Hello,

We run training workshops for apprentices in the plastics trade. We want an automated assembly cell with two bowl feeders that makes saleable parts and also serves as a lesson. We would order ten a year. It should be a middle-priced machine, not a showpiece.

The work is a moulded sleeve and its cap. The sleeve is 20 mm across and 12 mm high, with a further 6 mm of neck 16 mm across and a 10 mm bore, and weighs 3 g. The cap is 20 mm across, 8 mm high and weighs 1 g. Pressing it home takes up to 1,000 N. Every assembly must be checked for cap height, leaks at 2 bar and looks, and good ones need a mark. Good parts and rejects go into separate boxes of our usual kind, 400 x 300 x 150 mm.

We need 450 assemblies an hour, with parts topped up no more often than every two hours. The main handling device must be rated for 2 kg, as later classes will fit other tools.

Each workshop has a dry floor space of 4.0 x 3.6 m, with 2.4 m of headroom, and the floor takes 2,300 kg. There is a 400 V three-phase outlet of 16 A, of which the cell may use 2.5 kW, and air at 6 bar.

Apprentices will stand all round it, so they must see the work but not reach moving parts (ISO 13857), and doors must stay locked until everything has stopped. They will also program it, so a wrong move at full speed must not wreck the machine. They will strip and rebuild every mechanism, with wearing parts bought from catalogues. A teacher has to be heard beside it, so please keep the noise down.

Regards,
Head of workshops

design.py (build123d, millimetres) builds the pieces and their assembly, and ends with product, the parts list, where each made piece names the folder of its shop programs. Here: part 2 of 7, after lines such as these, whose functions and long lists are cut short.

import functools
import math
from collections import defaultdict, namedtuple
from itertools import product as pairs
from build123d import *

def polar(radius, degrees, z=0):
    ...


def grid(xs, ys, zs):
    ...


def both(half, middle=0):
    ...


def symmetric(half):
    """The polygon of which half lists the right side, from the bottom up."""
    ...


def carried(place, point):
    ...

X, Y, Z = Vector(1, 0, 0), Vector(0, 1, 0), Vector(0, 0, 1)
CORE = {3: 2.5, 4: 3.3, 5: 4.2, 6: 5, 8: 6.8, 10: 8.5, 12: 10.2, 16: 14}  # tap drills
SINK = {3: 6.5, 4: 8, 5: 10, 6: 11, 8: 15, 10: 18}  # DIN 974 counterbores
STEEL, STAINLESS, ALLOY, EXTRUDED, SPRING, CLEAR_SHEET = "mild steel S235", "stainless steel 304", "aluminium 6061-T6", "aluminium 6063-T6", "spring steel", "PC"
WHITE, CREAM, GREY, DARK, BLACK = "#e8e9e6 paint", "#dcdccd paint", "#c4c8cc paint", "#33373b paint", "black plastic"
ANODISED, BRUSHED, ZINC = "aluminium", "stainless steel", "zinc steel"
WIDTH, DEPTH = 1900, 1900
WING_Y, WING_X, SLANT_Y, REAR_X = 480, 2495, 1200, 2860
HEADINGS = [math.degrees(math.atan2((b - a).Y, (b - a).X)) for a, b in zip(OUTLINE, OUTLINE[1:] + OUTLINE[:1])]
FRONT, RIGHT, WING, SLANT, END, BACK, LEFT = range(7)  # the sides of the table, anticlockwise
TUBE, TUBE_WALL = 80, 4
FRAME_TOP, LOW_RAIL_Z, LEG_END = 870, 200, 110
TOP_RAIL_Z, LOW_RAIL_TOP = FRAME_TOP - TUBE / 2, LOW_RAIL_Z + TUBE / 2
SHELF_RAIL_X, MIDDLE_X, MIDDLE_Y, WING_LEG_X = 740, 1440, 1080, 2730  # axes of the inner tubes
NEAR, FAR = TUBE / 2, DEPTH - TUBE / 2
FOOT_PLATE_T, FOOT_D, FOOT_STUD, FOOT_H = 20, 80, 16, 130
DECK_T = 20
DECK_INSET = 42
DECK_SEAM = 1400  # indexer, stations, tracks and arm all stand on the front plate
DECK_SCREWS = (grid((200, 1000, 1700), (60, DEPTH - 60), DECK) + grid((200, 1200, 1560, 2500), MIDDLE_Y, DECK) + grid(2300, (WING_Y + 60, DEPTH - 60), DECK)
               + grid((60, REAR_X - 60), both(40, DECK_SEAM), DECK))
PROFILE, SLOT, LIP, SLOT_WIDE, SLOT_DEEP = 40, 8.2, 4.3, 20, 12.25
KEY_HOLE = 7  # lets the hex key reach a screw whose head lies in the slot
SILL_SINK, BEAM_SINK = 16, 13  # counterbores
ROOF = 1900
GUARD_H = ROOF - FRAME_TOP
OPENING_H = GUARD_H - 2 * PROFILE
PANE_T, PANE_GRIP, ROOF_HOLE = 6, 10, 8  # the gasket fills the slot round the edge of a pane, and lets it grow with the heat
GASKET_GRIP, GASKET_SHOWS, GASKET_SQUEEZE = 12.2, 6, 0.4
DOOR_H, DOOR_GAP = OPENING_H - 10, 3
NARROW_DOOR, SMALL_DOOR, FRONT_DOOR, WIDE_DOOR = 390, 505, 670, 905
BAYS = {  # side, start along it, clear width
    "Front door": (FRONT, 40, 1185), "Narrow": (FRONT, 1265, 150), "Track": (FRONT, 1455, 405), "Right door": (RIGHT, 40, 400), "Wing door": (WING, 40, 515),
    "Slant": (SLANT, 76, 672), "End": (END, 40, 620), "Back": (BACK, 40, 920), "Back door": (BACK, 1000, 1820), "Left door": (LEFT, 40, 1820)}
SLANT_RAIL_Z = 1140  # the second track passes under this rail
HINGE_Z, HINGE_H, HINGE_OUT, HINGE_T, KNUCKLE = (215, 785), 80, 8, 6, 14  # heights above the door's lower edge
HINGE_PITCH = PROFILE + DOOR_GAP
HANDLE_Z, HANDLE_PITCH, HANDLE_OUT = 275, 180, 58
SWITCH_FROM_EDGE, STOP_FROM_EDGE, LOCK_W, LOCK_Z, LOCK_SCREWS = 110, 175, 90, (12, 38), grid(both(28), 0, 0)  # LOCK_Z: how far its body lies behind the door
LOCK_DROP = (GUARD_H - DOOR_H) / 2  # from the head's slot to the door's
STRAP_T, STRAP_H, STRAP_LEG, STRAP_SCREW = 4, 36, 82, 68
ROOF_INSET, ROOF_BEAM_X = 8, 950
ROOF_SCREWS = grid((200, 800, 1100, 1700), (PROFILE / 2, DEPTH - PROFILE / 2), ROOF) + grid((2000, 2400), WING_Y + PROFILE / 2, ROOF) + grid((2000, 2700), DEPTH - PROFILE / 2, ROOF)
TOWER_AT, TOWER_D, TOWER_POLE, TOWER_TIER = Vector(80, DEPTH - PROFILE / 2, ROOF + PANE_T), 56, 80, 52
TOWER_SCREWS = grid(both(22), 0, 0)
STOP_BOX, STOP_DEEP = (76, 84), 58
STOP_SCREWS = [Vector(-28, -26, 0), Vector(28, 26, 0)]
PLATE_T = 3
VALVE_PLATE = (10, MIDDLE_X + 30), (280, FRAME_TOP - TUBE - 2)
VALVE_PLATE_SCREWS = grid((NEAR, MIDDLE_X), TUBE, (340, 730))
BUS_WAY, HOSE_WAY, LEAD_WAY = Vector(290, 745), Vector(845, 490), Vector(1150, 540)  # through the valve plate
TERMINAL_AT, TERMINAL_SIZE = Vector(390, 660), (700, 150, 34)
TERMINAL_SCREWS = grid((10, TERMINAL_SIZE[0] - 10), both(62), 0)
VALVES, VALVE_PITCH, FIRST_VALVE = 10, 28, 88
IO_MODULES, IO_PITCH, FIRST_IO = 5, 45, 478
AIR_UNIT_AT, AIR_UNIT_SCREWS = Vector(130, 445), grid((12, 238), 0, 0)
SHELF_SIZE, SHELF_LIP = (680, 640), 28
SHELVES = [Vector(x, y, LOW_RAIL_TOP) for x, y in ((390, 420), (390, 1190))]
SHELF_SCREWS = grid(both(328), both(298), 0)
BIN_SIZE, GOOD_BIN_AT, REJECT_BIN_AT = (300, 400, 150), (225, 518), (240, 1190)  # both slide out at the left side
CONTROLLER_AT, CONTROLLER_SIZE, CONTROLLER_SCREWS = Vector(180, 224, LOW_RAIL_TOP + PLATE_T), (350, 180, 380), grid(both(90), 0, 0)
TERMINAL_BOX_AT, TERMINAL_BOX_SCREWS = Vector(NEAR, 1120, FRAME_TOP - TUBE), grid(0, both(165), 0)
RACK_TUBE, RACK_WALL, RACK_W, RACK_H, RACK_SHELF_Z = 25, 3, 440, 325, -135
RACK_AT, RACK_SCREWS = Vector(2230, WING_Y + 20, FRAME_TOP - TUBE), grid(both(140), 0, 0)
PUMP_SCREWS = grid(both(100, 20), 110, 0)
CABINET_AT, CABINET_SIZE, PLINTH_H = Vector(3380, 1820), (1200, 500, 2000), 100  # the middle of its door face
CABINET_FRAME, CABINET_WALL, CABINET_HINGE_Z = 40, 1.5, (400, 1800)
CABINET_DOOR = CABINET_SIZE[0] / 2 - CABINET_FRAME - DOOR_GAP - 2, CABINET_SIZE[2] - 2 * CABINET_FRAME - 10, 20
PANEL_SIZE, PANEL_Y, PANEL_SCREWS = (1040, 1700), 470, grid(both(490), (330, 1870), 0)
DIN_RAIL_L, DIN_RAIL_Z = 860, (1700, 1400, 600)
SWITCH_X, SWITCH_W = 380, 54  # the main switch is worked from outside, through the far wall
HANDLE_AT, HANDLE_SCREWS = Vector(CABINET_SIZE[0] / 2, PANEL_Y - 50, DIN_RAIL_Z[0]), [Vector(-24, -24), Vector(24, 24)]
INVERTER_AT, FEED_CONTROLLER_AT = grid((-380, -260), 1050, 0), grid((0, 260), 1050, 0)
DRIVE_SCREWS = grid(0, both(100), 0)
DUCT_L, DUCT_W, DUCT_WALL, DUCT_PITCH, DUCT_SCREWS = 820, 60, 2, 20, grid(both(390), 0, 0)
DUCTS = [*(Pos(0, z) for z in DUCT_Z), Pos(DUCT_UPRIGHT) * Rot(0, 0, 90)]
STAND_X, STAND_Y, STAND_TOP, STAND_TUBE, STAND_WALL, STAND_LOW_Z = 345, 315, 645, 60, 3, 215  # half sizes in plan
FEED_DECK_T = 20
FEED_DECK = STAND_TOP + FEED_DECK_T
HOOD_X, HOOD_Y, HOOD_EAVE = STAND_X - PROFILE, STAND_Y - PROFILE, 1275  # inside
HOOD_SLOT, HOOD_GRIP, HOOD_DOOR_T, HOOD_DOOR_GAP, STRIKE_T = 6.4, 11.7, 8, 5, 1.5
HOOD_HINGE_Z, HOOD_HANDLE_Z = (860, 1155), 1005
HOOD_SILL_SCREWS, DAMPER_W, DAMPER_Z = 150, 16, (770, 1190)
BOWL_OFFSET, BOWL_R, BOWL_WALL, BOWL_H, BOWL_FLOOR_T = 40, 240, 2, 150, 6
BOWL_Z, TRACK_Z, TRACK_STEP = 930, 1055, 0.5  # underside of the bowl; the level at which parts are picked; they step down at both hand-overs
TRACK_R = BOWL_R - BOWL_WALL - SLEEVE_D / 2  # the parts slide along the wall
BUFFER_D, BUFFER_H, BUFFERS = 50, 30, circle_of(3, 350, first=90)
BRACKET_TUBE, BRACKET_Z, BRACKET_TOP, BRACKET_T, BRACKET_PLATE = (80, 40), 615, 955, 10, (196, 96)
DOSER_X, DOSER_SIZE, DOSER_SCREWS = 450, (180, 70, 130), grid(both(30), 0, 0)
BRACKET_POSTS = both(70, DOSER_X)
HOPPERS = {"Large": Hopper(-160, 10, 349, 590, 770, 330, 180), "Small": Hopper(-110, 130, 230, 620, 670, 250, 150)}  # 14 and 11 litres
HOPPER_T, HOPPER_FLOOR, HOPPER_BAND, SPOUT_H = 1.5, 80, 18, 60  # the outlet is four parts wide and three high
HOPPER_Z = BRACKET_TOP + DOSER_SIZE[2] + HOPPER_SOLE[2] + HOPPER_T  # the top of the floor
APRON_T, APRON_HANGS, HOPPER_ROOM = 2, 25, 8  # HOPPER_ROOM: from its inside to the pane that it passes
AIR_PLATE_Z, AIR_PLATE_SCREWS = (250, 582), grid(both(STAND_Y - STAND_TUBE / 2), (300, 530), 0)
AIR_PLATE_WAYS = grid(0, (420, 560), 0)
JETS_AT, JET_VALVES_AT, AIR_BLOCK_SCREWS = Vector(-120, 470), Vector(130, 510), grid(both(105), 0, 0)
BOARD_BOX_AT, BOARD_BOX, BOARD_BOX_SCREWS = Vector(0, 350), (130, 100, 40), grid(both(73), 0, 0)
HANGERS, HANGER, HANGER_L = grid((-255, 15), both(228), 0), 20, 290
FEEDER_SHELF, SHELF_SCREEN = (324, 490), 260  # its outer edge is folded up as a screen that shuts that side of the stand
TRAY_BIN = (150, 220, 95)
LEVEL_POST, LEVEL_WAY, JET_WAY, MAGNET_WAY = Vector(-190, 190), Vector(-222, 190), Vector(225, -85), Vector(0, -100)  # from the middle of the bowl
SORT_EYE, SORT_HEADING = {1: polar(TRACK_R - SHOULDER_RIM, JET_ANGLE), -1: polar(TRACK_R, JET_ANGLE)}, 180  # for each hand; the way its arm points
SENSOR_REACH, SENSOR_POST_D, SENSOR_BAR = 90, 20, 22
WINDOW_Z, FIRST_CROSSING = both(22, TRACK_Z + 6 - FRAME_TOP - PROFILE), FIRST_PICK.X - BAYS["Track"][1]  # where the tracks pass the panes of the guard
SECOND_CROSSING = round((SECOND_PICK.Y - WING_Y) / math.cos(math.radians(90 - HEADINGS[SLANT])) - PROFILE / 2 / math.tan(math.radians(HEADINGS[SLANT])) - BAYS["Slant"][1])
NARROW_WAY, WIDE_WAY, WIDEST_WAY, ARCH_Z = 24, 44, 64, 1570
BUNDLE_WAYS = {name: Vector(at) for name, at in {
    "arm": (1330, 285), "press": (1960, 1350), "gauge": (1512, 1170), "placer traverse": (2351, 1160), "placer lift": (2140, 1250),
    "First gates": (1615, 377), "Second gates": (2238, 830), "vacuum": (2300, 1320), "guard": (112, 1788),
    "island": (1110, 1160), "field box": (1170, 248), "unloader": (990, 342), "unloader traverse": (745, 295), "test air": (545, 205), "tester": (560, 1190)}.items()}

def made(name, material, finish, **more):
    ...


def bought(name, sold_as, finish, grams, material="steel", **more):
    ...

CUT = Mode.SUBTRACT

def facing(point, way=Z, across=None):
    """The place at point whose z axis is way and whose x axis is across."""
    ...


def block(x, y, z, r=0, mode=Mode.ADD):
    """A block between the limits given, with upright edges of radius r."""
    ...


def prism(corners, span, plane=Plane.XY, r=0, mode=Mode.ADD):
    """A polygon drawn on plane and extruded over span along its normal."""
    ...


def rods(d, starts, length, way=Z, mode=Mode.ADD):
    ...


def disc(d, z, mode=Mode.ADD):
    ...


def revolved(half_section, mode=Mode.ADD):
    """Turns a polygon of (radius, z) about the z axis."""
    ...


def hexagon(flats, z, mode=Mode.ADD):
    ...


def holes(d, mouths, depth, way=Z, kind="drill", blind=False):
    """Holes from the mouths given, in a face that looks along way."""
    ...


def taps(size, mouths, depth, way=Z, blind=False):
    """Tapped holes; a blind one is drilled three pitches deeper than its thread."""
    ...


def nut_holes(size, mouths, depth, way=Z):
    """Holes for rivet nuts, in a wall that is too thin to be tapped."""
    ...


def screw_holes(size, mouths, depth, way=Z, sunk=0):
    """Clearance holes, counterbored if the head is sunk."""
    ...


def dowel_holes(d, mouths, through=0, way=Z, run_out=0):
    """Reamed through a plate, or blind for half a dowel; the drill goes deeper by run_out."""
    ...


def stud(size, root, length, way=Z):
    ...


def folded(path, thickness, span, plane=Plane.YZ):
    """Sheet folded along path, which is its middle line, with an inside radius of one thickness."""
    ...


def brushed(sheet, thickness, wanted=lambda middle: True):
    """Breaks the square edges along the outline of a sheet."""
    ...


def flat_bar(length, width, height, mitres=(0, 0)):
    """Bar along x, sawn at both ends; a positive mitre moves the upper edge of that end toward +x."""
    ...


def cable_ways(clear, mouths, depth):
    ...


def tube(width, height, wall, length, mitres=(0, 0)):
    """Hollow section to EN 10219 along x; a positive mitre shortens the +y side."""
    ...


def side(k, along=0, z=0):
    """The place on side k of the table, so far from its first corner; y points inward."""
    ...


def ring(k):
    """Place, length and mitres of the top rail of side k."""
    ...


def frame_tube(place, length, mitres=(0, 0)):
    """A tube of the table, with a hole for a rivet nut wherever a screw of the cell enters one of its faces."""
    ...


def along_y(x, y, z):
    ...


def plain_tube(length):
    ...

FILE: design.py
@made("Front low rail", STEEL, WHITE)
def make_front_low_rail():
    return plain_tube(MIDDLE_X - NEAR - TUBE)


@made("Left low rail", STEEL, WHITE)
def make_left_low_rail():
    return frame_tube(along_y(NEAR, TUBE, LOW_RAIL_Z), DEPTH - 2 * TUBE)


@made("Shelf rail", STEEL, WHITE)
def make_shelf_rail():
    return frame_tube(along_y(SHELF_RAIL_X, TUBE, LOW_RAIL_Z), DEPTH - 2 * TUBE)


@made("Right low rail", STEEL, WHITE)
def make_right_low_rail():
    return plain_tube(DEPTH - 2 * TUBE)


@made("Wing low rail", STEEL, WHITE)
def make_wing_low_rail():
    return plain_tube(WING_LEG_X - MIDDLE_X - TUBE)


def foot_plate(size, wall):
    with BuildPart() as p:
        block(both(size / 2), both(size / 2), (-FOOT_PLATE_T, 0), 1.5 * wall)
        taps(FOOT_STUD, [(0, 0, 0)], FOOT_PLATE_T)
    return p.part


@made("Leg plate", STEEL, WHITE)
def make_leg_plate():
    return foot_plate(TUBE, TUBE_WALL)


@bought("Levelling foot", "levelling foot 80, spindle M16 x 100, 10 kN", "blackened steel", 330)
def make_levelling_foot():
    with BuildPart() as p:
        revolved([(0, 0), (FOOT_D / 2, 0), (FOOT_D / 2, 7), (16, 21), (0, 21)])
        hexagon(17, (21, 30))
        stud(FOOT_STUD, (0, 0, 30), FOOT_H - 30)
    return p.part


def inset_outline(inset):
    corners = []
    for k in range(7):
        mitre = ring(k)[2][0]
        corners.append(tuple(carried(side(k), (inset * math.tan(math.radians(mitre)), inset)))[:2])
    return corners


def deck(y):
    """The part of the deck between two values of y, with the openings and threads for what stands on it."""
    with BuildPart() as p:
        prism(inset_outline(DECK_INSET), (-DECK_T, 0))
        block((0, REAR_X), y, (-DECK_T, 0), mode=Mode.INTERSECT)
        fillet(p.edges().filter_by(Axis.Z), 10)
        mine = lambda points: [(q.X, q.Y, 0) for q in points if y[0] < q.Y < y[1]]
        for xs, ys in deck_openings():
            if y[0] < ys[0] < y[1]:
                block(xs, ys, (-DECK_T, 0), 10, CUT)
        for d, ways in ((WIDE_WAY, BUNDLE_WAYS), (NARROW_WAY, LEAD_WAYS)):
            cable_ways(d, mine(ways.values()), DECK_T)
        screw_holes(8, mine(DECK_SCREWS), DECK_T)
        for size, points in deck_threads():
            taps(size, mine(points), DECK_T)
        for size, points in deck_bores():
            screw_holes(size, mine(points), DECK_T)
        for d, points in deck_dowels():
            dowel_holes(d, mine(points), DECK_T)
    return p.part


@made("Front deck", STEEL, GREY)
def make_front_deck():
    return deck((0, DECK_SEAM - 0.5))


@made("Rear deck", STEEL, GREY)
def make_rear_deck():
    return deck((DECK_SEAM + 0.5, DEPTH))


# ======== Guard ========
def slot_outline():
    """One slot, opening toward +y of a section that is centred on the origin."""
    top = PROFILE / 2
    right = [(SLOT / 2, top), (SLOT / 2, top - LIP), (SLOT_WIDE / 2, top - LIP), (SLOT_WIDE / 2, top - LIP - 3.2), (5, top - SLOT_DEEP)]
    return right + [(-u, v) for u, v in reversed(right)]


def slot_section():
    with BuildSketch() as section:
        RectangleRounded(PROFILE, PROFILE, 4)
        with PolarLocations(0, 4):
            Polygon(*reversed(slot_outline()), align=None, mode=CUT)
        with GridLocations(30, 30, 2, 2):
            Rectangle(5.5, 5.5, mode=CUT)
        Circle(CORE[8] / 2, mode=CUT)
    return section.sketch


def profile(length):
    extrude(Plane.YZ * slot_section(), amount=length, dir=X)


def rail(length, sill=(), cross=()):
    """A profile between two others, tapped at both ends. sill: where it is screwed down; cross: where a roof beam meets it."""
    with BuildPart() as p:
        profile(length)
        taps(8, [(0, 0, 0)], 22, -X)
        taps(8, [(length, 0, 0)], 22, X)
        screw_holes(6, grid(list(sill), 0, PROFILE / 2), PROFILE, sunk=SILL_SINK)
        screw_holes(8, grid(list(cross), -PROFILE / 2, 0), PROFILE, -Y, BEAM_SINK)
    return p.part


def post(length, ways, more=()):
    """A profile that takes rails at both ends, with key holes along ways."""
    with BuildPart() as p:
        profile(length)
        for way in ways:
            holes(KEY_HOLE, [X * x + way * PROFILE / 2 for x in (PROFILE / 2, length - PROFILE / 2, *more)], PROFILE, way)
    return p.part


def bay_place(bay):
    k, start, _ = BAYS[bay]
    return side(k, start, FRAME_TOP)


def sill_screws(bay):
    width = BAYS[bay][2]
    return grid([width / 2] if width < 300 else [80, width - 80] if width < 1000 else [80, width / 2 - 100, width - 80], PROFILE / 2, 0)


def sill(bay):
    return rail(BAYS[bay][2], sill=[q.X for q in sill_screws(bay)])


@made("Guard post", EXTRUDED, ANODISED)
def make_guard_post():
    return post(GUARD_H, (Y, Z))


@made("Slant post", EXTRUDED, ANODISED)
def make_slant_post():
    return post(GUARD_H, (Z,), [SLANT_RAIL_Z - FRAME_TOP])


@made("Front door sill", EXTRUDED, ANODISED)
def make_front_door_sill():
    return sill("Front door")


@made("Narrow sill", EXTRUDED, ANODISED)
def make_narrow_sill():
    return sill("Narrow")


@made("Track sill", EXTRUDED, ANODISED)
def make_track_sill():
    return sill("Track")


@made("Right door sill", EXTRUDED, ANODISED)
def make_right_door_sill():
    return sill("Right door")


@made("Wing door sill", EXTRUDED, ANODISED)
def make_wing_door_sill():
    return sill("Wing door")


@made("Slant sill", EXTRUDED, ANODISED)
def make_slant_sill():
    return sill("Slant")


@made("End sill", EXTRUDED, ANODISED)
def make_end_sill():
    return sill("End")


@made("Back sill", EXTRUDED, ANODISED)
def make_back_sill():
    return sill("Back")


@made("Long sill", EXTRUDED, ANODISED)
def make_long_sill():
    return sill("Left door")


@made("Front door head", EXTRUDED, ANODISED)
def make_front_door_head():
    return rail(BAYS["Front door"][2], cross=[ROOF_BEAM_X - PROFILE])


@made("Narrow head", EXTRUDED, ANODISED)
def make_narrow_head():
    return rail(BAYS["Narrow"][2])


@made("Track head", EXTRUDED, ANODISED)
def make_track_head():
    return rail(BAYS["Track"][2])


@made("Right door head", EXTRUDED, ANODISED)
def make_right_door_head():
    return rail(BAYS["Right door"][2])


@made("Wing door head", EXTRUDED, ANODISED)
def make_wing_door_head():
    return rail(BAYS["Wing door"][2])


@made("Slant head", EXTRUDED, ANODISED)
def make_slant_head():
    return rail(BAYS["Slant"][2])


@made("End head", EXTRUDED, ANODISED)
def make_end_head():
    return rail(BAYS["End"][2])


@made("Back head", EXTRUDED, ANODISED)
def make_back_head():
    return rail(BAYS["Back"][2])


@made("Back door head", EXTRUDED, ANODISED)
def make_back_door_head():
    return rail(BAYS["Back door"][2], cross=[WIDTH - PROFILE - ROOF_BEAM_X])


@made("Long beam", EXTRUDED, ANODISED)
def make_long_beam():  # the head over the left doors and the middle beam of the roof
    return rail(DEPTH - 2 * PROFILE)


@made("Wing beam", EXTRUDED, ANODISED)
def make_wing_beam():
    return rail(DEPTH - PROFILE - WING_Y)


@made("Door stile", EXTRUDED, ANODISED)
def make_door_stile():
    return post(DOOR_H, (Z,))


@made("Narrow door rail", EXTRUDED, ANODISED)
def make_narrow_door_rail():
    return rail(NARROW_DOOR - 2 * PROFILE)


@made("Small door rail", EXTRUDED, ANODISED)
def make_small_door_rail():
    return rail(SMALL_DOOR - 2 * PROFILE)


@made("Front door rail", EXTRUDED, ANODISED)
def make_front_door_rail():
    return rail(FRONT_DOOR - 2 * PROFILE)


@made("Wide door rail", EXTRUDED, ANODISED)
def make_wide_door_rail():
    return rail(WIDE_DOOR - 2 * PROFILE)


DOOR_LIGHT_H = DOOR_H - 2 * PROFILE
LIGHTS = {  # the clear openings that are glazed
    "Narrow": (BAYS["Narrow"][2], OPENING_H), "Track": (BAYS["Track"][2], OPENING_H), "Slant": (BAYS["Slant"][2], ROOF - SLANT_RAIL_Z - 1.5 * PROFILE),
    "Low slant": (BAYS["Slant"][2], SLANT_RAIL_Z - FRAME_TOP - 1.5 * PROFILE),
    "End": (BAYS["End"][2], OPENING_H), "Back": (BAYS["Back"][2], OPENING_H), "Narrow door": (NARROW_DOOR - 2 * PROFILE, DOOR_LIGHT_H),
    "Small door": (SMALL_DOOR - 2 * PROFILE, DOOR_LIGHT_H), "Front door": (FRONT_DOOR - 2 * PROFILE, DOOR_LIGHT_H), "Wide door": (WIDE_DOOR - 2 * PROFILE, DOOR_LIGHT_H)}


def pane(width, height, window=None):
    """Fills a clear opening whose corner is the origin, and reaches into the slots round it."""
    with BuildPart() as p:
        block((-PANE_GRIP, width + PANE_GRIP), (-PANE_GRIP, height + PANE_GRIP), (0, PANE_T))
        if window:
            block(*window, (0, PANE_T), 8, CUT)
    return p.part


def gasket(width, height):
    with BuildPart() as p:
        block((-GASKET_GRIP, width + GASKET_GRIP), (-GASKET_GRIP, height + GASKET_GRIP), (0, SLOT))
        block((-PANE_GRIP, width + PANE_GRIP), (-PANE_GRIP, height + PANE_GRIP), (0, PANE_T - GASKET_SQUEEZE), mode=CUT)
        block((GASKET_SHOWS, width - GASKET_SHOWS), (GASKET_SHOWS, height - GASKET_SHOWS), (0, SLOT), mode=CUT)
    return p.part


def glazing_strip(light):
    length = 2 * sum(LIGHTS[light])
    return bought(f"{light} gasket", f"EPDM glazing strip for slot 8, {length / 1000:.1f} m", "black rubber", round(0.07 * length), "rubber EPDM")


@made("Narrow pane", CLEAR_SHEET, "clear")
def make_narrow_pane():
    return pane(*LIGHTS["Narrow"])


@glazing_strip("Narrow")
def make_narrow_gasket():
    return gasket(*LIGHTS["Narrow"])


@made("Track pane", CLEAR_SHEET, "clear")
def make_track_pane():
    return pane(*LIGHTS["Track"], (both(27, FIRST_CROSSING), WINDOW_Z))


@glazing_strip("Track")
def make_track_gasket():
    return gasket(*LIGHTS["Track"])


@made("Slant pane", CLEAR_SHEET, "clear")
def make_slant_pane():
    return pane(*LIGHTS["Slant"])


@glazing_strip("Slant")
def make_slant_gasket():
    return gasket(*LIGHTS["Slant"])


@made("Low slant pane", CLEAR_SHEET, "clear")
def make_low_slant_pane():
    return pane(*LIGHTS["Low slant"], (both(32, SECOND_CROSSING), WINDOW_Z))


@glazing_strip("Low slant")
def make_low_slant_gasket():
    return gasket(*LIGHTS["Low slant"])


@made("End pane", CLEAR_SHEET, "clear")
def make_end_pane():
    return pane(*LIGHTS["End"])


@glazing_strip("End")
def make_end_gasket():
    return gasket(*LIGHTS["End"])


@made("Back pane", CLEAR_SHEET, "clear")
def make_back_pane():
    return pane(*LIGHTS["Back"])


@glazing_strip("Back")
def make_back_gasket():
    return gasket(*LIGHTS["Back"])


@made("Narrow door pane", CLEAR_SHEET, "clear")
def make_narrow_door_pane():
    return pane(*LIGHTS["Narrow door"])


@glazing_strip("Narrow door")
def make_narrow_door_gasket():
    return gasket(*LIGHTS["Narrow door"])


@made("Small door pane", CLEAR_SHEET, "clear")
def make_small_door_pane():
    return pane(*LIGHTS["Small door"])


@glazing_strip("Small door")
def make_small_door_gasket():
    return gasket(*LIGHTS["Small door"])


@made("Front door pane", CLEAR_SHEET, "clear")
def make_front_door_pane():
    return pane(*LIGHTS["Front door"])


@glazing_strip("Front door")
def make_front_door_gasket():
    return gasket(*LIGHTS["Front door"])


@made("Wide door pane", CLEAR_SHEET, "clear")
def make_wide_door_pane():
    return pane(*LIGHTS["Wide door"])


@glazing_strip("Wide door")
def make_wide_door_gasket():
    return gasket(*LIGHTS["Wide door"])


def roof_holes(x):
    """Wide enough for the sheet to grow with the heat."""
    holes(ROOF_HOLE, [(q.X, q.Y, PANE_T) for q in ROOF_SCREWS if x[0] < q.X < x[1]], PANE_T)


@made("Left roof", CLEAR_SHEET, "clear")
def make_left_roof():
    with BuildPart() as p:
        block((ROOF_INSET, ROOF_BEAM_X - 1), (ROOF_INSET, DEPTH - ROOF_INSET), (0, PANE_T))
        roof_holes((0, ROOF_BEAM_X))
        screw_holes(6, [(TOWER_AT.X + q.X, TOWER_AT.Y, PANE_T) for q in TOWER_SCREWS], PANE_T)
        holes(8, [(TOWER_AT.X, TOWER_AT.Y - 35, PANE_T)], PANE_T)  # the tower's lead
    return p.part


@made("Right roof", CLEAR_SHEET, "clear")
def make_right_roof():
    with BuildPart() as p:
        block((ROOF_BEAM_X + 1, WIDTH - ROOF_INSET - 2), (ROOF_INSET, DEPTH - ROOF_INSET), (0, PANE_T))
        roof_holes((ROOF_BEAM_X, WIDTH))
    return p.part


@made("Wing roof", CLEAR_SHEET, "clear")
def make_wing_roof():
    with BuildPart() as p:
        corners = inset_outline(ROOF_INSET)
        prism([*corners[2:6], (corners[2][0], corners[5][1])], (0, PANE_T))
        roof_holes((WIDTH, REAR_X))
    return p.part


@bought("Hammer nut", "hammer nut M6 for slot 8", ZINC, 4)
def make_hammer_nut():  # the origin lies in the face of the profile, the slot runs along x
    with BuildPart() as p:
        block(both(3.9), both(8.5), (-LIP - 3, -LIP), 2)
        disc(7.8, (-LIP, -1))
        taps(6, [(0, 0, -1)], LIP + 2)
    return p.part


def hinge_leaf(hand):
    """The pin is the z axis, and the leaves lie on y = HINGE_OUT."""
    block((hand * 3, hand * (HINGE_PITCH / 2 + 12)), (HINGE_OUT - HINGE_T, HINGE_OUT), both(HINGE_H / 2))
    screw_holes(6, [(hand * HINGE_PITCH / 2, HINGE_OUT - HINGE_T, 0)], HINGE_T, -Y)


@bought("Hinge frame leaf", "profile hinge 67 x 80", ANODISED, 55, "aluminium")
def make_hinge_frame_leaf():
    with BuildPart() as p:
        hinge_leaf(-1)
        disc(KNUCKLE, both(HINGE_H / 2))
        disc(KNUCKLE + 4, both(HINGE_H / 4 + 0.1), CUT)
        disc(6, both(HINGE_H / 4 + 1))
    return p.part


@bought("Hinge door leaf", "profile hinge 67 x 80", ANODISED, 45, "aluminium")
def make_hinge_door_leaf():
    with BuildPart() as p:
        hinge_leaf(1)
        disc(KNUCKLE + 1, both(HINGE_H / 2), CUT)
        disc(KNUCKLE, both(HINGE_H / 4))
        block((0, KNUCKLE), (HINGE_OUT - HINGE_T, KNUCKLE / 2), both(HINGE_H / 4))
        disc(6.1, both(HINGE_H / 4), CUT)
    return p.part


@bought("Bow handle", "bow handle, polyamide, holes 180 apart", BLACK, 110, "PA6")
def make_bow_handle():  # stands on z = 0 and runs along x
    with BuildPart() as p:
        half = HANDLE_PITCH / 2
        prism([(-half - 12, 0), (-half + 10, 0), (-half + 10, HANDLE_OUT - 20), (half - 10, HANDLE_OUT - 20), (half - 10, 0), (half + 12, 0), (half + 12, HANDLE_OUT), (-half - 12, HANDLE_OUT)], both(13), Plane.XZ)
        fillet(p.edges().filter_by(Axis.Y).filter_by_position(Axis.Z, 1, HANDLE_OUT), 9)
        fillet(p.edges().filter_by(lambda e: abs(e.center().Y) > 12 and e.center().Z > 1), 4)
        screw_holes(6, grid(both(half), 0, HANDLE_OUT), HANDLE_OUT, sunk=HANDLE_OUT - HINGE_T)
    return p.part


LOCK = "guard lock, 2000 N, spring locked and released by 24 V 6 W, ball catch 40 N, coded, 2 OSSD"


@bought("Door switch", LOCK, "#e0c000 plastic", 260, "PA6")
def make_door_switch():  # hangs inside the head rail, with its mouth to the door; bolt and catch lie inside it
    with BuildPart() as p:
        block(both(LOCK_W / 2), both(16), (0, LOCK_Z[0]), 3)
        block(both(LOCK_W / 2), (-LOCK_DROP - 18, 16), LOCK_Z, 3)
        block(both(15), both(5, -LOCK_DROP), (LOCK_Z[0], LOCK_Z[1] - 4), 2, CUT)
        screw_holes(6, [q + Z * LOCK_Z[1] for q in LOCK_SCREWS], LOCK_Z[1], sunk=LOCK_Z[1] - HINGE_T)
    return p.part


@bought("Switch actuator", "coded tongue for the guard lock", BRUSHED, 110, STAINLESS)
def make_switch_actuator():
    with BuildPart() as p:
        block(both(38), both(14), (0, HINGE_T), 3)
        prism([(-8, 0), (8, 0), (8, 27), (5, 30), (-5, 30), (-8, 27)], both(2), Plane.XZ)
        rods(8, [(0, -2, 22)], 4, Y, CUT)  # takes the lock's bolt
        screw_holes(6, [q + Z * HINGE_T for q in LOCK_SCREWS], HINGE_T)
    return p.part


@bought("Door stop", "door stop, keyed for slot 8", BLACK, 30, "PA6-GF30")
def make_door_stop():  # takes a push on the shut door, which the lock must not
    with BuildPart() as p:
        block(both(15), (-36, 16), (0, 16), 3)
        for x in both(10):
            block(both(4, x), both(3.9), (-3, 0))
        screw_holes(6, [(0, 0, 16)], 16, sunk=4)
    return p.part


@bought("Joining plate", "joining plate 116 x 36 x 4 for profile 40, three holes", ZINC, 125)
def make_joining_plate():
    with BuildPart() as p:
        block(both(PROFILE + STRAP_H / 2), both(STRAP_H / 2), (0, STRAP_T), 4)
        screw_holes(6, grid((-PROFILE, 0, PROFILE), 0, STRAP_T), STRAP_T)
    return p.part


def strap_screws(k):
    """Where the screws of the strap in the corner before side k enter the heads; z points into the cell, x along the slot."""
    turn = HEADINGS[k] - HEADINGS[k - 1]
    return facing(X * -STRAP_SCREW, Y, X), Rot(0, 0, turn) * facing(X * STRAP_SCREW, Y, X)


def corner_strap(k):
    """Ties the head of the slant wall to its neighbour."""
    turn = HEADINGS[k] - HEADINGS[k - 1]
    knee = Vector(-STRAP_T / 2 * math.tan(math.radians(turn / 2)), STRAP_T / 2)
    with BuildPart() as p:
        folded([tuple(q)[:2] for q in (knee - X * STRAP_LEG, knee, knee + polar(STRAP_LEG, turn))], STRAP_T, both(STRAP_H / 2), Plane.XY)
        for place in strap_screws(k):
            screw_holes(6, [carried(place, Z * STRAP_T)], STRAP_T, place.z_axis.direction)
    return p.part


@made("Wing strap", STEEL, ZINC)
def make_wing_strap():
    return corner_strap(SLANT)


@made("End strap", STEEL, ZINC)
def make_end_strap():
    return corner_strap(END)


@bought("Corner guard", "self-adhesive corner guard 50 x 50 x 40", BLACK, 15, "PVC")
def make_corner_guard():
    with BuildPart() as p:
        prism([(0, 0), (-47, 0), (-47, -3), (3, -3), (3, 47), (0, 47)], (-PROFILE, 0), r=1.4)
    return p.part


TOWER = "LED signal tower, three tiers, 24 V 3 W, on a pole"


@bought("Tower foot", TOWER, DARK, 160, "PA6")
def make_tower_foot():
    with BuildPart() as p:
        block(both(32), both(18), (0, 6), 12)
        disc(20, (6, TOWER_POLE))
        disc(TOWER_D, (TOWER_POLE, TOWER_POLE + 28))
        stud(6, Z * (TOWER_POLE + 28), 3 * TOWER_TIER + 7)  # the lid screws on this rod, and holds the tiers
        screw_holes(6, [q + Z * 6 for q in TOWER_SCREWS], 6)
    return p.part


def tier(k, height=TOWER_TIER):
    with BuildPart() as p:
        disc(TOWER_D, both(height / 2, TOWER_POLE + 28 + k * TOWER_TIER + height / 2))
        chamfer(p.edges().filter_by(GeomType.CIRCLE), 1)
        (screw_holes if k < 3 else taps)(6, [Z * (TOWER_POLE + 28 + k * TOWER_TIER + height)], height)
    return p.part


@bought("Green lamp", TOWER, "#23a04a plastic", 60, "PC")
def make_green_lamp():
    return tier(0)


@bought("Amber lamp", TOWER, "#f58a1f plastic", 60, "PC")
def make_amber_lamp():
    return tier(1)


@bought("Red lamp", TOWER, "#e8402a plastic", 60, "PC")
def make_red_lamp():
    return tier(2)


@bought("Tower lid", TOWER, DARK, 15, "PA6")
def make_tower_lid():
    return tier(3, 8)


STOP_UNIT = "emergency stop button in housing, two NC contacts, 24 V"


def stop_button_places():
    return [side(k, along, TOP_RAIL_Z) * Rot(90, 0, 0) for k, along in ((FRONT, 128), (LEFT, 95), (WING, 510))]

@bought("Stop button housing", STOP_UNIT, "#f0d020 plastic", 150, "PC")
def make_stop_button_housing():
    with BuildPart() as p:
        block(both(STOP_BOX[0] / 2), both(STOP_BOX[1] / 2), (0, STOP_DEEP), 7)
        fillet(p.edges().group_by(Axis.Z)[-1], 3)
        screw_holes(4, [q + Z * STOP_DEEP for q in STOP_SCREWS], STOP_DEEP, sunk=STOP_DEEP - 5)
    return p.part


@bought("Stop button", STOP_UNIT, "#d8281e plastic", 25, "PA6")
def make_stop_button():
    with BuildPart() as p:
        revolved([(r, STOP_DEEP + z) for r, z in ((0, 0), (14, 0), (14, 16), (20, 19), (20, 29), (15, 34), (0, 35))])
    return p.part


# ======== Services under the table ========
@made("Valve plate", STAINLESS, "#b9b4a4 paint")
def make_valve_plate():
    with BuildPart() as p:
        block(*VALVE_PLATE, (-PLATE_T, 0), 5)
        brushed(p, PLATE_T)
        cable_ways(WIDE_WAY, [BUS_WAY, LEAD_WAY], PLATE_T)
        cable_ways(WIDEST_WAY, [HOSE_WAY], PLATE_T)
        screw_holes(6, [(q.X, q.Z, 0) for q in VALVE_PLATE_SCREWS], PLATE_T)
        nut_holes(5, [TERMINAL_AT + q for q in TERMINAL_SCREWS] + [AIR_UNIT_AT + q for q in AIR_UNIT_SCREWS], PLATE_T)
    return p.part


VALVE_TERMINAL = "valve terminal, ten 5/2 valves and five I/O modules, fieldbus, 24 V 60 W"


@bought("Valve manifold", VALVE_TERMINAL, "#b4b8ba paint", 3200, "aluminium")
def make_valve_manifold():
    length, height, deep = TERMINAL_SIZE
    with BuildPart() as p:
        block((0, length), both(height / 2), (0, deep))
        block((22, 70), (-height / 2, 30), (deep, deep + 34), 4)  # bus node
        block((372, 448), both(height / 2 - 8), (deep, deep + 26), 4)  # supply plate
        rods(14, grid([FIRST_VALVE + k * VALVE_PITCH for k in range(VALVES)], -height / 2, deep / 2), 14, -Y)
        screw_holes(6, [q + Z * deep for q in TERMINAL_SCREWS], deep, sunk=deep - 6)
    return p.part


@bought("Solenoid valve", VALVE_TERMINAL, "#d6d8d6 plastic", 110, "aluminium")
def make_solenoid_valve():
    with BuildPart() as p:
        block(both(VALVE_PITCH / 2 - 1), (-12, 70), (0, 30), 2)
    return p.part


@bought("Valve coil", VALVE_TERMINAL, "#ee7a3a plastic", 40, "PA6")
def make_valve_coil():
    with BuildPart() as p:
        block(both(VALVE_PITCH / 2 - 3), (-62, -13), (0, 38), 3)
    return p.part


@bought("IO module", VALVE_TERMINAL, "#c6c9c6 plastic", 120, "PA6")
def make_io_module():
    with BuildPart() as p:
        block(both(IO_PITCH / 2 - 1), both(54), (0, 24), 2)
    return p.part


@bought("IO plug", VALVE_TERMINAL, "#cfd048 plastic", 30, "PA6")
def make_io_plug():
    with BuildPart() as p:
        block(both(IO_PITCH / 2 - 5), (-46, 6), (24, 36), 2)
        rods(10, grid(both(8), (-34, -8), 36), 5, -Z, CUT)
    return p.part


AIR_UNIT = "air service unit G1/4: lockable valve, filter regulator 6 bar, soft-start dump valve 24 V"


@bought("Air service unit", AIR_UNIT, "#c3c6c8 paint", 1400, "aluminium")
def make_air_service_unit():
    with BuildPart() as p:
        block((0, 250), both(16), (0, 6))
        for x in (50, 112, 174):
            block(both(28, x), both(34), (0, 62), 6)
        block((22, 226), both(22), (6, 52))
        rods(20.02, grid((50, 112), 34, 33), 12, Y)  # spindles
        rods(12, [(50, -34, 33)], 24, -Y)  # plug nipple for the air of the shop
        rods(42, [(112, -34, 33)], 85, -Y)  # filter bowl
        rods(40, grid((112, 174), 0, 62), 14)  # gauges
        block(both(14, 174), (34, 74), (14, 48), 3)  # coil of the dump valve
        screw_holes(5, [q + Z * 6 for q in AIR_UNIT_SCREWS], 6)
    return p.part


def air_knob(height):
    with BuildPart() as p:
        disc(50, (0, height))
        disc(20, (0, 14), CUT)
        fillet(p.edges().group_by(Axis.Z)[-1], 7)
    return p.part


@bought("Lockout cap", AIR_UNIT, "#1676c8 plastic", 30, "PA6")
def make_lockout_cap():
    return air_knob(44)


@bought("Regulator cap", AIR_UNIT, "#1676c8 plastic", 35, "PA6")
def make_regulator_cap():
    return air_knob(52)


def shelf(size, lip, thickness):
    x, y, t = size[0] / 2, (size[1] - thickness) / 2, thickness / 2
    folded([(-y, lip), (-y, t), (y, t), (y, lip)], thickness, both(x))


@made("Shelf", STAINLESS, BRUSHED)
def make_shelf():
    with BuildPart() as p:
        shelf(SHELF_SIZE, SHELF_LIP, PLATE_T)
        brushed(p, PLATE_T)
        screw_holes(6, [q + Z * PLATE_T for q in SHELF_SCREWS], PLATE_T)
        screw_holes(5, [CONTROLLER_AT - SHELVES[0] + q for q in CONTROLLER_SCREWS], PLATE_T)
    return p.part


def crate(size, wall=3):
    with BuildPart() as p:
        block(both(size[0] / 2 - 8), both(size[1] / 2 - 8), (0, size[2]), 12)
        block(both(size[0] / 2), both(size[1] / 2), (size[2] - 10, size[2]), 14)
        block(both(size[0] / 2 - 8 - wall), both(size[1] / 2 - 8 - wall), (wall, size[2]), 10, CUT)
    return p.part


@bought("Dark bin", "stacking box 400 x 300 x 150, conductive", "#3c4246 plastic", 1100, "PP")
def make_dark_bin():
    return crate(BIN_SIZE)


@bought("Arm controller", "robot controller, four servo drivers 400/200/100/100 W, safe stop 1, safe torque off and safely limited zones, 230 V 1.1 kVA", DARK, 7500)
def make_arm_controller():
    x, y, z = CONTROLLER_SIZE
    with BuildPart() as p:
        block(both(x / 2), both(y / 2), (0, z), 8)
        for k in range(6):
            block((-x / 2, -x / 2 + 2), both(y / 2 - 25), both(4, 50 + 18 * k), mode=CUT)  # vents
        rods(28, grid(x / 2, 0, (150, 220, 290)), 25, X)  # sockets: supply, safety and bus, motors
        taps(5, CONTROLLER_SCREWS, 10, -Z, True)
    return p.part


@bought("Terminal box", "terminal box 300 x 300 x 120, IP 65, with terminals", GREY, 4200)
def make_terminal_box():
    with BuildPart() as p:
        block((-30, 90), both(150), (-300, 0), 6)
        block(both(30), both(180), (-3, 0))
        block((-34, -30), both(146), (-296, -8))  # lid
        rods(24, grid(90, (-80, 0, 80), -220), 22, X)  # glands
        screw_holes(6, [q - Z * 3 for q in TERMINAL_BOX_SCREWS], 3, -Z)
    return p.part


@made("Rack upright", EXTRUDED, ANODISED)
def make_rack_upright():
    with BuildPart() as p:
        tube(RACK_TUBE, RACK_TUBE, RACK_WALL, RACK_H)
    return p.part


@made("Rack bar", EXTRUDED, ANODISED)
def make_rack_bar():
    length = RACK_W - 2 * RACK_TUBE
    with BuildPart() as p:
        tube(RACK_TUBE, RACK_TUBE, RACK_WALL, length)
        screw_holes(6, [q + (length / 2, 0, RACK_TUBE / 2) for q in RACK_SCREWS], RACK_WALL)
        holes(SINK[6], [q + (length / 2, 0, -RACK_TUBE / 2) for q in RACK_SCREWS], RACK_WALL, -Z)  # the heads pass, and bear on the upper wall
    return p.part


@made("Rack shelf", STAINLESS, BRUSHED)
def make_rack_shelf():
    with BuildPart() as p:
        folded([(-190, 30), (-190, PLATE_T / 2), (190, PLATE_T / 2), (190, 30)], PLATE_T, (-220, 12), Plane.XZ)
        brushed(p, PLATE_T)
        nut_holes(6, RACK_SCREWS, PLATE_T, -Z)
        screw_holes(5, [q + Z * PLATE_T for q in PUMP_SCREWS], PLATE_T)
    return p.part


@bought("Vacuum pump", "diaphragm vacuum pump in a silencer box, 24 V 40 W", "#1d1f21 paint", 3800)
def make_vacuum_pump():
    with BuildPart() as p:
        block(both(150, 20), (20, 200), (0, 130), 10)
        rods(100, [(-60, 20, 65)], 6, -Y)  # fan guard
        taps(5, PUMP_SCREWS, 10, -Z, True)
    return p.part


DISPLAY = "operator display with reset key, 24 V 5 W"


@bought("Display housing", DISPLAY, "#8d9296 plastic", 450, "ABS")
def make_display_housing():
    with BuildPart() as p:
        block(both(50), (-12, 40), (0, 88), 5)
        taps(6, [(0, 0, 0)], 14, -Z, True)
    return p.part


@bought("Display screen", DISPLAY, "#2f5fd0 plastic", 30, "glass")
def make_display_screen():
    with BuildPart() as p:
        block(both(34), (-13.5, -12), (42, 78))
    return p.part


# ======== Control cabinet ========
@bought("Cabinet", "switch cabinet 1200 x 2000 x 500 on a plinth of 100, IP 54", CREAM, 105000)
def make_cabinet():  # its door face is y = 0
    width, deep, height = CABINET_SIZE
    top, inside = PLINTH_H + height, width / 2 - CABINET_FRAME
    with BuildPart() as p:
        block(both(width / 2), (0, deep), (PLINTH_H, top), 4)
        block(both(width / 2 - 5), (25, deep - 5), (0, PLINTH_H))
        block(both(width / 2 - 8), (28, deep - 8), (0, PLINTH_H), mode=CUT)
        block(both(width / 2 - CABINET_WALL), (CABINET_DOOR[2] + 4, deep - CABINET_WALL), (PLINTH_H + 3, top - CABINET_WALL), mode=CUT)
        block(both(inside), (0, CABINET_DOOR[2]), (PLINTH_H + CABINET_FRAME, top - CABINET_FRAME), mode=CUT)
        block(both(inside - 14), (0, 30), (PLINTH_H + CABINET_FRAME + 16, top - CABINET_FRAME - 16), mode=CUT)
        block((-500, -30), (deep - 5, deep), (130, 225), mode=CUT)  # cable entry; its clamp bar and foam strip aren't drawn
        holes(12, [HANDLE_AT], CABINET_WALL, X)
        nut_holes(5, [carried(facing(HANDLE_AT, X), q) for q in HANDLE_SCREWS], CABINET_WALL, X)
        rods(24, [(q.X, PANEL_Y, q.Y) for q in PANEL_SCREWS], deep - PANEL_Y - 1, Y)
        taps(8, [(q.X, PANEL_Y, q.Y) for q in PANEL_SCREWS], 20, -Y, True)
        taps(6, grid(both(inside - DOOR_GAP / 2 + HINGE_PITCH / 2), 0, CABINET_HINGE_Z), 12, -Y, True)
    return p.part


@bought("Cabinet door", "cabinet door 555 x 1910 with lock and two outlet filters", CREAM, 14000)
def make_cabinet_door():  # hinged at x = 0
    width, height, deep = CABINET_DOOR
    with BuildPart() as p:
        block((0, width), (0, deep), both(height / 2))
        block((40, width - 20), (CABINET_WALL, deep), both(height / 2 - 20), mode=CUT)
        for z in both(720):
            block((130, 430), (-6, 0), both(140, z))
            for k in range(-4, 5):
                block((145, 415), (-6, CABINET_WALL), both(6, z + 28 * k), mode=CUT)
        block((width - 60, width - 30), (-12, 0), both(80))  # lock
        taps(6, grid((HINGE_PITCH - DOOR_GAP) / 2, 0, [z - PLINTH_H - CABINET_SIZE[2] / 2 for z in CABINET_HINGE_Z]), 12, -Y, True)
    return p.part


DIN_SCREWS = [grid(both(DIN_RAIL_L / 2 - 10), z, 0) for z in DIN_RAIL_Z]


@made("Mounting panel", "galvanised steel DX51D", ZINC)
def make_mounting_panel():
    with BuildPart() as p:
        block(both(PANEL_SIZE[0] / 2), both(PANEL_SIZE[1] / 2, PLINTH_H + CABINET_SIZE[2] / 2), (-PLATE_T, 0), 5)
        holes(11, PANEL_SCREWS, PLATE_T)
        nut_holes(5, sum(DIN_SCREWS, []) + [at + q for at in INVERTER_AT + FEED_CONTROLLER_AT for q in DRIVE_SCREWS] + [carried(at, q) for at in DUCTS for q in DUCT_SCREWS], PLATE_T)
    return p.part


@bought("DIN rail", f"top-hat rail EN 60715, 35 x 7.5 x {DIN_RAIL_L}", ZINC, 330)
def make_din_rail():
    with BuildPart() as p:
        half = [(13.5, 0), (13.5, 6.5), (17.5, 6.5), (17.5, 7.5), (12.5, 7.5), (12.5, 1)]
        prism(half + [(-u, v) for u, v in reversed(half)], both(DIN_RAIL_L / 2), Plane.YZ)
        screw_holes(5, [(q.X, 0, 1) for q in DIN_SCREWS[0]], 1)
    return p.part


@bought("Wiring duct", f"slotted wiring duct {DUCT_W} x {DUCT_W} x {DUCT_L}", "#8d9296 plastic", 290, "PVC")
def make_wiring_duct():  # its clip-on lid isn't drawn
    with BuildPart() as p:
        block(both(DUCT_L / 2), both(DUCT_W / 2), (0, DUCT_W))
        with BuildSketch(Plane.XY.offset(DUCT_WALL)):
            Rectangle(DUCT_L, DUCT_W - 2 * DUCT_WALL)
            with GridLocations(DUCT_PITCH, 0, DUCT_L // DUCT_PITCH, 1):
                Rectangle(DUCT_PITCH / 2, DUCT_W)
        extrude(amount=DUCT_W, mode=CUT)
        screw_holes(5, [q + Z * DUCT_WALL for q in DUCT_SCREWS], DUCT_WALL)
    return p.part


def rail_module(width, height, deep):
    """A device that clips on a rail to EN 60715."""
    with BuildPart() as p:
        block(both(width / 2), both(height / 2), (4, deep * 0.7))
        block(both(width / 2), both(height / 4), (deep * 0.7, deep))
        block(both(width / 2), both(17.5), (6.5, 7.5), mode=CUT)
        block(both(width / 2), both(16.9), (4, 6.5), mode=CUT)
    return p.part


@bought("Main switch", "main switch 3-pole 400 V 25 A, worked from the side, rail clip", "#9a9c98 plastic", 300, "PA6")
def make_main_switch():
    return rail_module(SWITCH_W, 90, 80)


@bought("Switch handle", "lockable rotary handle with its shaft, for the main switch", "#d8281e plastic", 160, "PA6")
def make_switch_handle():
    with BuildPart() as p:
        block(both(32), both(32), (0, 16), 6)
        disc(50, (16, 24))
        block(both(28), both(7), (24, 42), 4)
        disc(6, (SWITCH_X + SWITCH_W / 2 - HANDLE_AT.X, 0))
        screw_holes(5, [q + Z * 16 for q in HANDLE_SCREWS], 16, sunk=6)
    return p.part


@bought("Circuit breaker", "circuit breaker 3-pole C10, rail clip", "#e4e4e0 plastic", 360, "PA6")
def make_circuit_breaker():
    return rail_module(53, 90, 76)


@bought("Power supply", "power supply 400 V to 24 V 20 A, rail clip", "#9aa0a6 paint", 1200, "aluminium")
def make_power_supply():
    return rail_module(70, 125, 130)


@bought("DC protector", "electronic circuit breaker 24 V, eight channels of 1 to 4 A, rail clip", "#9a9c98 plastic", 250, "PA6")
def make_dc_protector():
    return rail_module(45, 90, 115)


@bought("Contactor", "safety contactor 400 V 12 A, coil 24 V with suppressor, rail clip", "#55606a plastic", 350, "PA6")
def make_contactor():
    return rail_module(45, 80, 90)


@bought("PLC", "PLC with fieldbus master, 24 V 15 W, rail clip", "#4a5a66 plastic", 900, "ABS")
def make_plc():
    return rail_module(220, 125, 120)


@bought("Safety controller", "safety controller, 24 inputs, 4 outputs, 24 V, rail clip", "#e0c000 plastic", 500, "ABS")
def make_safety_controller():
    return rail_module(90, 110, 115)


@bought("Terminal strip", "terminal strip, 140 ways 2.5 mm2, rail clip", "#9a9c98 plastic", 1500, "PA6")
def make_terminal_strip():
    return rail_module(730, 60, 48)


def panel_drive(width, deep):
    with BuildPart() as p:
        block(both(width / 2), both(110), (0, 4))
        block(both(width / 2), both(88), (4, deep), 4)
        screw_holes(5, [q + Z * 4 for q in DRIVE_SCREWS], 4)
    return p.part


@bought("Inverter", "frequency inverter 400 V 0.37 kW with brake output and safe torque off", "#3c4246 plastic", 1200, "ABS")
def make_inverter():
    return panel_drive(75, 150)


@bought("Feed controller", "vibratory feed controller, three channels 200 V 6 A, 30 to 140 Hz", GREY, 2400, "aluminium")
def make_feed_controller():
    return panel_drive(190, 110)


# ======== Feeder stand and hood ========
def stand_tube(length):
    tube(STAND_TUBE, STAND_TUBE, STAND_WALL, length)


def stand_rail(half, top):
    with BuildPart() as p:
        stand_tube(2 * (half - STAND_TUBE))
        if top:
            nut_holes(6, grid(both(HOOD_SILL_SCREWS, half - STAND_TUBE), (PROFILE - STAND_TUBE) / 2, STAND_TUBE / 2), STAND_WALL)
    return p.part


@made("Stand leg", STEEL, WHITE)
def make_stand_leg():
    with BuildPart() as p:
        stand_tube(STAND_TOP - LEG_END)
    return p.part


@made("Stand plate leg", STEEL, WHITE)
def make_stand_plate_leg():
    with BuildPart() as p:
        stand_tube(STAND_TOP - LEG_END)
        nut_holes(6, [(q.Y - LEG_END, 0, STAND_TUBE / 2) for q in AIR_PLATE_SCREWS[:2]], STAND_WALL)
    return p.part


@made("Stand long top rail", STEEL, WHITE)
def make_stand_long_top_rail():
    return stand_rail(STAND_X, True)


@made("Stand short top rail", STEEL, WHITE)
def make_stand_short_top_rail():
    return stand_rail(STAND_Y, True)


@made("Stand long low rail", STEEL, WHITE)
def make_stand_long_low_rail():
    return stand_rail(STAND_X, False)


@made("Stand short low rail", STEEL, WHITE)
def make_stand_short_low_rail():
    return stand_rail(STAND_Y, False)


@made("Stand foot plate", STEEL, WHITE)
def make_stand_foot_plate():
    return foot_plate(STAND_TUBE, STAND_WALL)


def bracket_tube(length):
    with BuildPart() as p:
        tube(*BRACKET_TUBE, STAND_WALL, length)
    return p.part


@made("Bracket arm", STEEL, WHITE)
def make_bracket_arm():
    return bracket_tube(BRACKET_POSTS[1] + BRACKET_TUBE[1] / 2 + 5 - STAND_X)


@made("Bracket tube", STEEL, WHITE)
def make_bracket_tube():  # the two posts of the hopper's bracket
    return bracket_tube(BRACKET_TOP - BRACKET_T - BRACKET_Z - BRACKET_TUBE[1] / 2)


@made("Bracket plate", STEEL, WHITE)
def make_bracket_plate():
    with BuildPart() as p:
        block(both(BRACKET_PLATE[0] / 2), both(BRACKET_PLATE[1] / 2), (-BRACKET_T, 0), 8)
        screw_holes(6, DOSER_SCREWS, BRACKET_T)
    return p.part


HOOD_POSTS = grid(both(HOOD_X + PROFILE / 2), both(HOOD_Y + PROFILE / 2), 0)
HOOD_SILLS = grid(both(HOOD_SILL_SCREWS), both(HOOD_Y + PROFILE / 2), 0) + grid(both(HOOD_X + PROFILE / 2), both(HOOD_SILL_SCREWS), 0)


def handed(hand, points):
    return [Vector(hand * q.X, q.Y, q.Z) for q in points]


def jamb_foot(hand):
    return Vector(-hand * (HOOD_X - PROFILE / 2), -HOOD_Y - PROFILE / 2)


def sort_post(hand):
    return SORT_EYE[hand] - polar(SENSOR_REACH, SORT_HEADING)


def feeder_deck(hand):
    centre, under = X * -BOWL_OFFSET, Z * -FEED_DECK_T
    with BuildPart() as p:
        block(both(STAND_X), both(STAND_Y), (-FEED_DECK_T, 0), 6)
        cable_ways(NARROW_WAY, [centre + q for q in (MAGNET_WAY, LEVEL_WAY, JET_WAY)], FEED_DECK_T)
        screw_holes(6, HOOD_SILLS, FEED_DECK_T)
        screw_holes(6, [q + under for q in HOOD_POSTS], FEED_DECK_T, -Z, 8)
        screw_holes(8, [jamb_foot(hand) + under], FEED_DECK_T, -Z, 9)
        screw_holes(8, [centre + LEVEL_POST, centre + sort_post(hand)], FEED_DECK_T)
        screw_holes(10, [centre + q for q in BUFFERS], FEED_DECK_T)
        screw_holes(6, handed(hand, HANGERS), FEED_DECK_T, sunk=8)
    return p.part


@made("First feeder deck", ALLOY, ANODISED)
def make_first_feeder_deck():
    return feeder_deck(1)


@made("Second feeder deck", ALLOY, ANODISED)
def make_second_feeder_deck():
    return feeder_deck(-1)


def quarter_section():
    """Quarter-round profile; the origin is its inner corner."""
    middle = PROFILE / 2
    with BuildSketch() as section:
        Circle(PROFILE)
        Rectangle(PROFILE, PROFILE, align=Align.MIN, mode=Mode.INTERSECT)
        with Locations(Location((middle, 0)), Location((0, middle), -90)):
            Rectangle(HOOD_SLOT, SLOT_DEEP, align=(Align.CENTER, Align.MIN), mode=CUT)
        with Locations((middle, middle)):
            Circle(CORE[6] / 2, mode=CUT)
        with Locations((8, 8)):
            Rectangle(10, 10, mode=CUT)
        with Locations((31.5, 9), (9, 31.5)):
            Circle(4.5, mode=CUT)
    return section.sketch


def quarter_rail(length):
    with BuildPart() as p:
        extrude(Plane.YZ * quarter_section(), amount=length, dir=X)
        taps(6, [(0, PROFILE / 2, PROFILE / 2)], 16, -X)
        taps(6, [(length, PROFILE / 2, PROFILE / 2)], 16, X)
    return p.part


@made("Hood post", EXTRUDED, ANODISED)
def make_hood_post():  # also the rail over the door
    return quarter_rail(HOOD_EAVE - FEED_DECK)


@made("Hood side rail", EXTRUDED, ANODISED)
def make_hood_side_rail():
    return quarter_rail(2 * HOOD_Y)


@bought("Hood corner", "corner connector R40 for quarter-round profile", "#45484c plastic", 45, "PA6")
def make_hood_corner():
    middle = PROFILE / 2
    with BuildPart() as p:
        Sphere(PROFILE)
        block((0, PROFILE), (0, PROFILE), (0, PROFILE), mode=Mode.INTERSECT)
        for way in (X, Y, Z):
            screw_holes(6, [Vector(middle, middle, middle) + way * middle], PROFILE, way, PROFILE - 6)
    return p.part


@made("Hood jamb", EXTRUDED, ANODISED)
def make_hood_jamb():
    return rail(HOOD_EAVE - FEED_DECK)


@made("Hood door sill", EXTRUDED, ANODISED)
def make_hood_door_sill():
    return rail(2 * HOOD_X - PROFILE, sill=both(HOOD_SILL_SCREWS, HOOD_X))


@made("Hood back sill", EXTRUDED, ANODISED)
def make_hood_back_sill():
    return rail(2 * HOOD_X, sill=both(HOOD_SILL_SCREWS, HOOD_X))


@made("Hood side sill", EXTRUDED, ANODISED)
def make_hood_side_sill():
    return rail(2 * HOOD_Y, sill=both(HOOD_SILL_SCREWS, HOOD_Y))


def hood_pane(half, over, window=None):
    """Stands in the sill and the posts, and reaches over the eave between the corner connectors; y is the height."""
    with BuildPart() as p:
        block(both(half + HOOD_GRIP), (FEED_DECK + PROFILE - SLOT_DEEP, HOOD_EAVE - 1), both(PANE_T / 2))
        block(both(half - 6), (FEED_DECK + PROFILE, HOOD_EAVE + over), both(PANE_T / 2))
        fillet(p.edges().filter_by(Axis.Z).filter_by(lambda e: abs(e.center().Y - HOOD_EAVE) < 2 and abs(e.center().X) < half), 5)
        if window:
            prism(window, both(PANE_T / 2), r=8, mode=CUT)
    return p.part


@made("Hood side pane", CLEAR_SHEET, "clear")
def make_hood_side_pane():
    return hood_pane(HOOD_Y, HOOD_GRIP)


def hopper_pane(kind):
    """Its window follows the spout, or the whole hopper where that runs into the hood."""
    hopper = HOPPERS[kind]
    top = hopper.depth if hopper.front < HOOD_X else SPOUT_H
    half = hopper_half(kind, top) + HOPPER_ROOM
    flank = [(HOPPER_FLOOR / 2 + HOPPER_ROOM / 2, -HOPPER_ROOM), (half, min(top, hopper.depth - HOPPER_BAND) - HOPPER_ROOM), (half, top + HOPPER_ROOM)]
    return hood_pane(HOOD_Y, HOOD_GRIP, [(hopper.y + y, HOPPER_Z + z) for y, z in symmetric(flank)])


@made("Large hopper pane", CLEAR_SHEET, "clear")
def make_large_hopper_pane():
    return hopper_pane("Large")


@made("Small hopper pane", CLEAR_SHEET, "clear")
def make_small_hopper_pane():
    return hopper_pane("Small")


@made("Hood track pane", CLEAR_SHEET, "clear")
def make_hood_track_pane():
    return hood_pane(HOOD_X, (PROFILE - PANE_T) / 2 - 0.3, [(TRACK_R - BOWL_OFFSET + x, TRACK_Z + z) for x, z in symmetric([(27, -16), (27, 28)])])


@made("Hood lid", CLEAR_SHEET, "clear")
def make_hood_lid():
    with BuildPart() as p:
        block(both(HOOD_X + HOOD_GRIP), both(HOOD_Y - 0.5), both(PANE_T / 2))
        block(both(HOOD_X - 6), (-HOOD_Y - HOOD_GRIP, HOOD_Y + 26), both(PANE_T / 2))
        fillet(p.edges().filter_by(Axis.Z).filter_by(lambda e: abs(e.center().X) < HOOD_X and abs(e.center().Y) < HOOD_Y), 5)
    return p.part


HOOD_DOOR_W = 2 * HOOD_X - PROFILE - DOOR_GAP - HOOD_DOOR_GAP
HOOD_HANDLE_X = HOOD_DOOR_W - 30


@made("Hood door", CLEAR_SHEET, "clear")
def make_hood_door():  # hinged at x = 0
    with BuildPart() as p:
        block((0, HOOD_DOOR_W), (FEED_DECK + PROFILE + HOOD_DOOR_GAP, HOOD_EAVE - HOOD_DOOR_GAP), both(HOOD_DOOR_T / 2))
        screw_holes(6, grid((HINGE_PITCH - DOOR_GAP) / 2, HOOD_HINGE_Z, HOOD_DOOR_T / 2) + grid(HOOD_HANDLE_X, both(HANDLE_PITCH / 2, HOOD_HANDLE_Z), HOOD_DOOR_T / 2), HOOD_DOOR_T)
    return p.part


@bought("Door catch", "magnetic catch 40 N for slot 8", BLACK, 20, "PA6")
def make_door_catch():
    with BuildPart() as p:
        block(both(18), both(PROFILE / 2 - HOOD_DOOR_T - STRIKE_T), (0, 18), 3)
        screw_holes(6, [(0, 0, 18)], 18, sunk=18 - HINGE_T)
    return p.part


@bought("Pane damper", "self-adhesive damping block 16 x 24 x 6", "black rubber", 3, "rubber EPDM")
def make_pane_damper():  # stuck on a pane against its post, it keeps the pane from buzzing
    with BuildPart() as p:
        block(both(DAMPER_W / 2), both(12), (0, 6), 3)
    return p.part


@bought("Strike plate", "self-adhesive strike plate 30 x 12 for a magnetic catch", ZINC, 4)
def make_strike_plate():
    with BuildPart() as p:
        block(both(15), both(6), (0, STRIKE_T), 2)
    return p.part


@made("Shelf hanger", ALLOY, ANODISED)
def make_shelf_hanger():
    with BuildPart() as p:
        flat_bar(HANGER_L, HANGER, HANGER)
        taps(6, [(0, 0, 0)], 14, -X, True)
        taps(6, [(HANGER_L, 0, 0)], 14, X, True)
    return p.part


@made("Feeder shelf", STAINLESS, BRUSHED)
def make_feeder_shelf():
    middle = (HANGERS[0].X + HANGERS[-1].X) / 2
    with BuildPart() as p:
        x, y = (v / 2 for v in FEEDER_SHELF)
        folded([(-x, SHELF_SCREEN), (-x, 1), (x, 1), (x, SHELF_LIP)], 2, both(y), Plane.XZ)
        brushed(p, 2)
        screw_holes(6, [q + (-middle, 0, 2) for q in HANGERS], 2)
    return p.part


@bought("Red bin", "open storage box 220 x 150 x 95", "#c8201c plastic", 220, "PP")
def make_red_bin():
    return crate(TRAY_BIN, 2)


@made("Air plate", STAINLESS, BRUSHED)
def make_air_plate():
    with BuildPart() as p:
        block(both(STAND_Y - 12), AIR_PLATE_Z, (-PLATE_T, 0), 5)
        brushed(p, PLATE_T)
        cable_ways(NARROW_WAY, AIR_PLATE_WAYS, PLATE_T)
        screw_holes(6, AIR_PLATE_SCREWS, PLATE_T)
        nut_holes(5, [at + q for at in (JETS_AT, JET_VALVES_AT) for q in AIR_BLOCK_SCREWS], PLATE_T)
        nut_holes(5, [BOARD_BOX_AT + q - Z * PLATE_T for q in BOARD_BOX_SCREWS], PLATE_T, -Z)
    return p.part
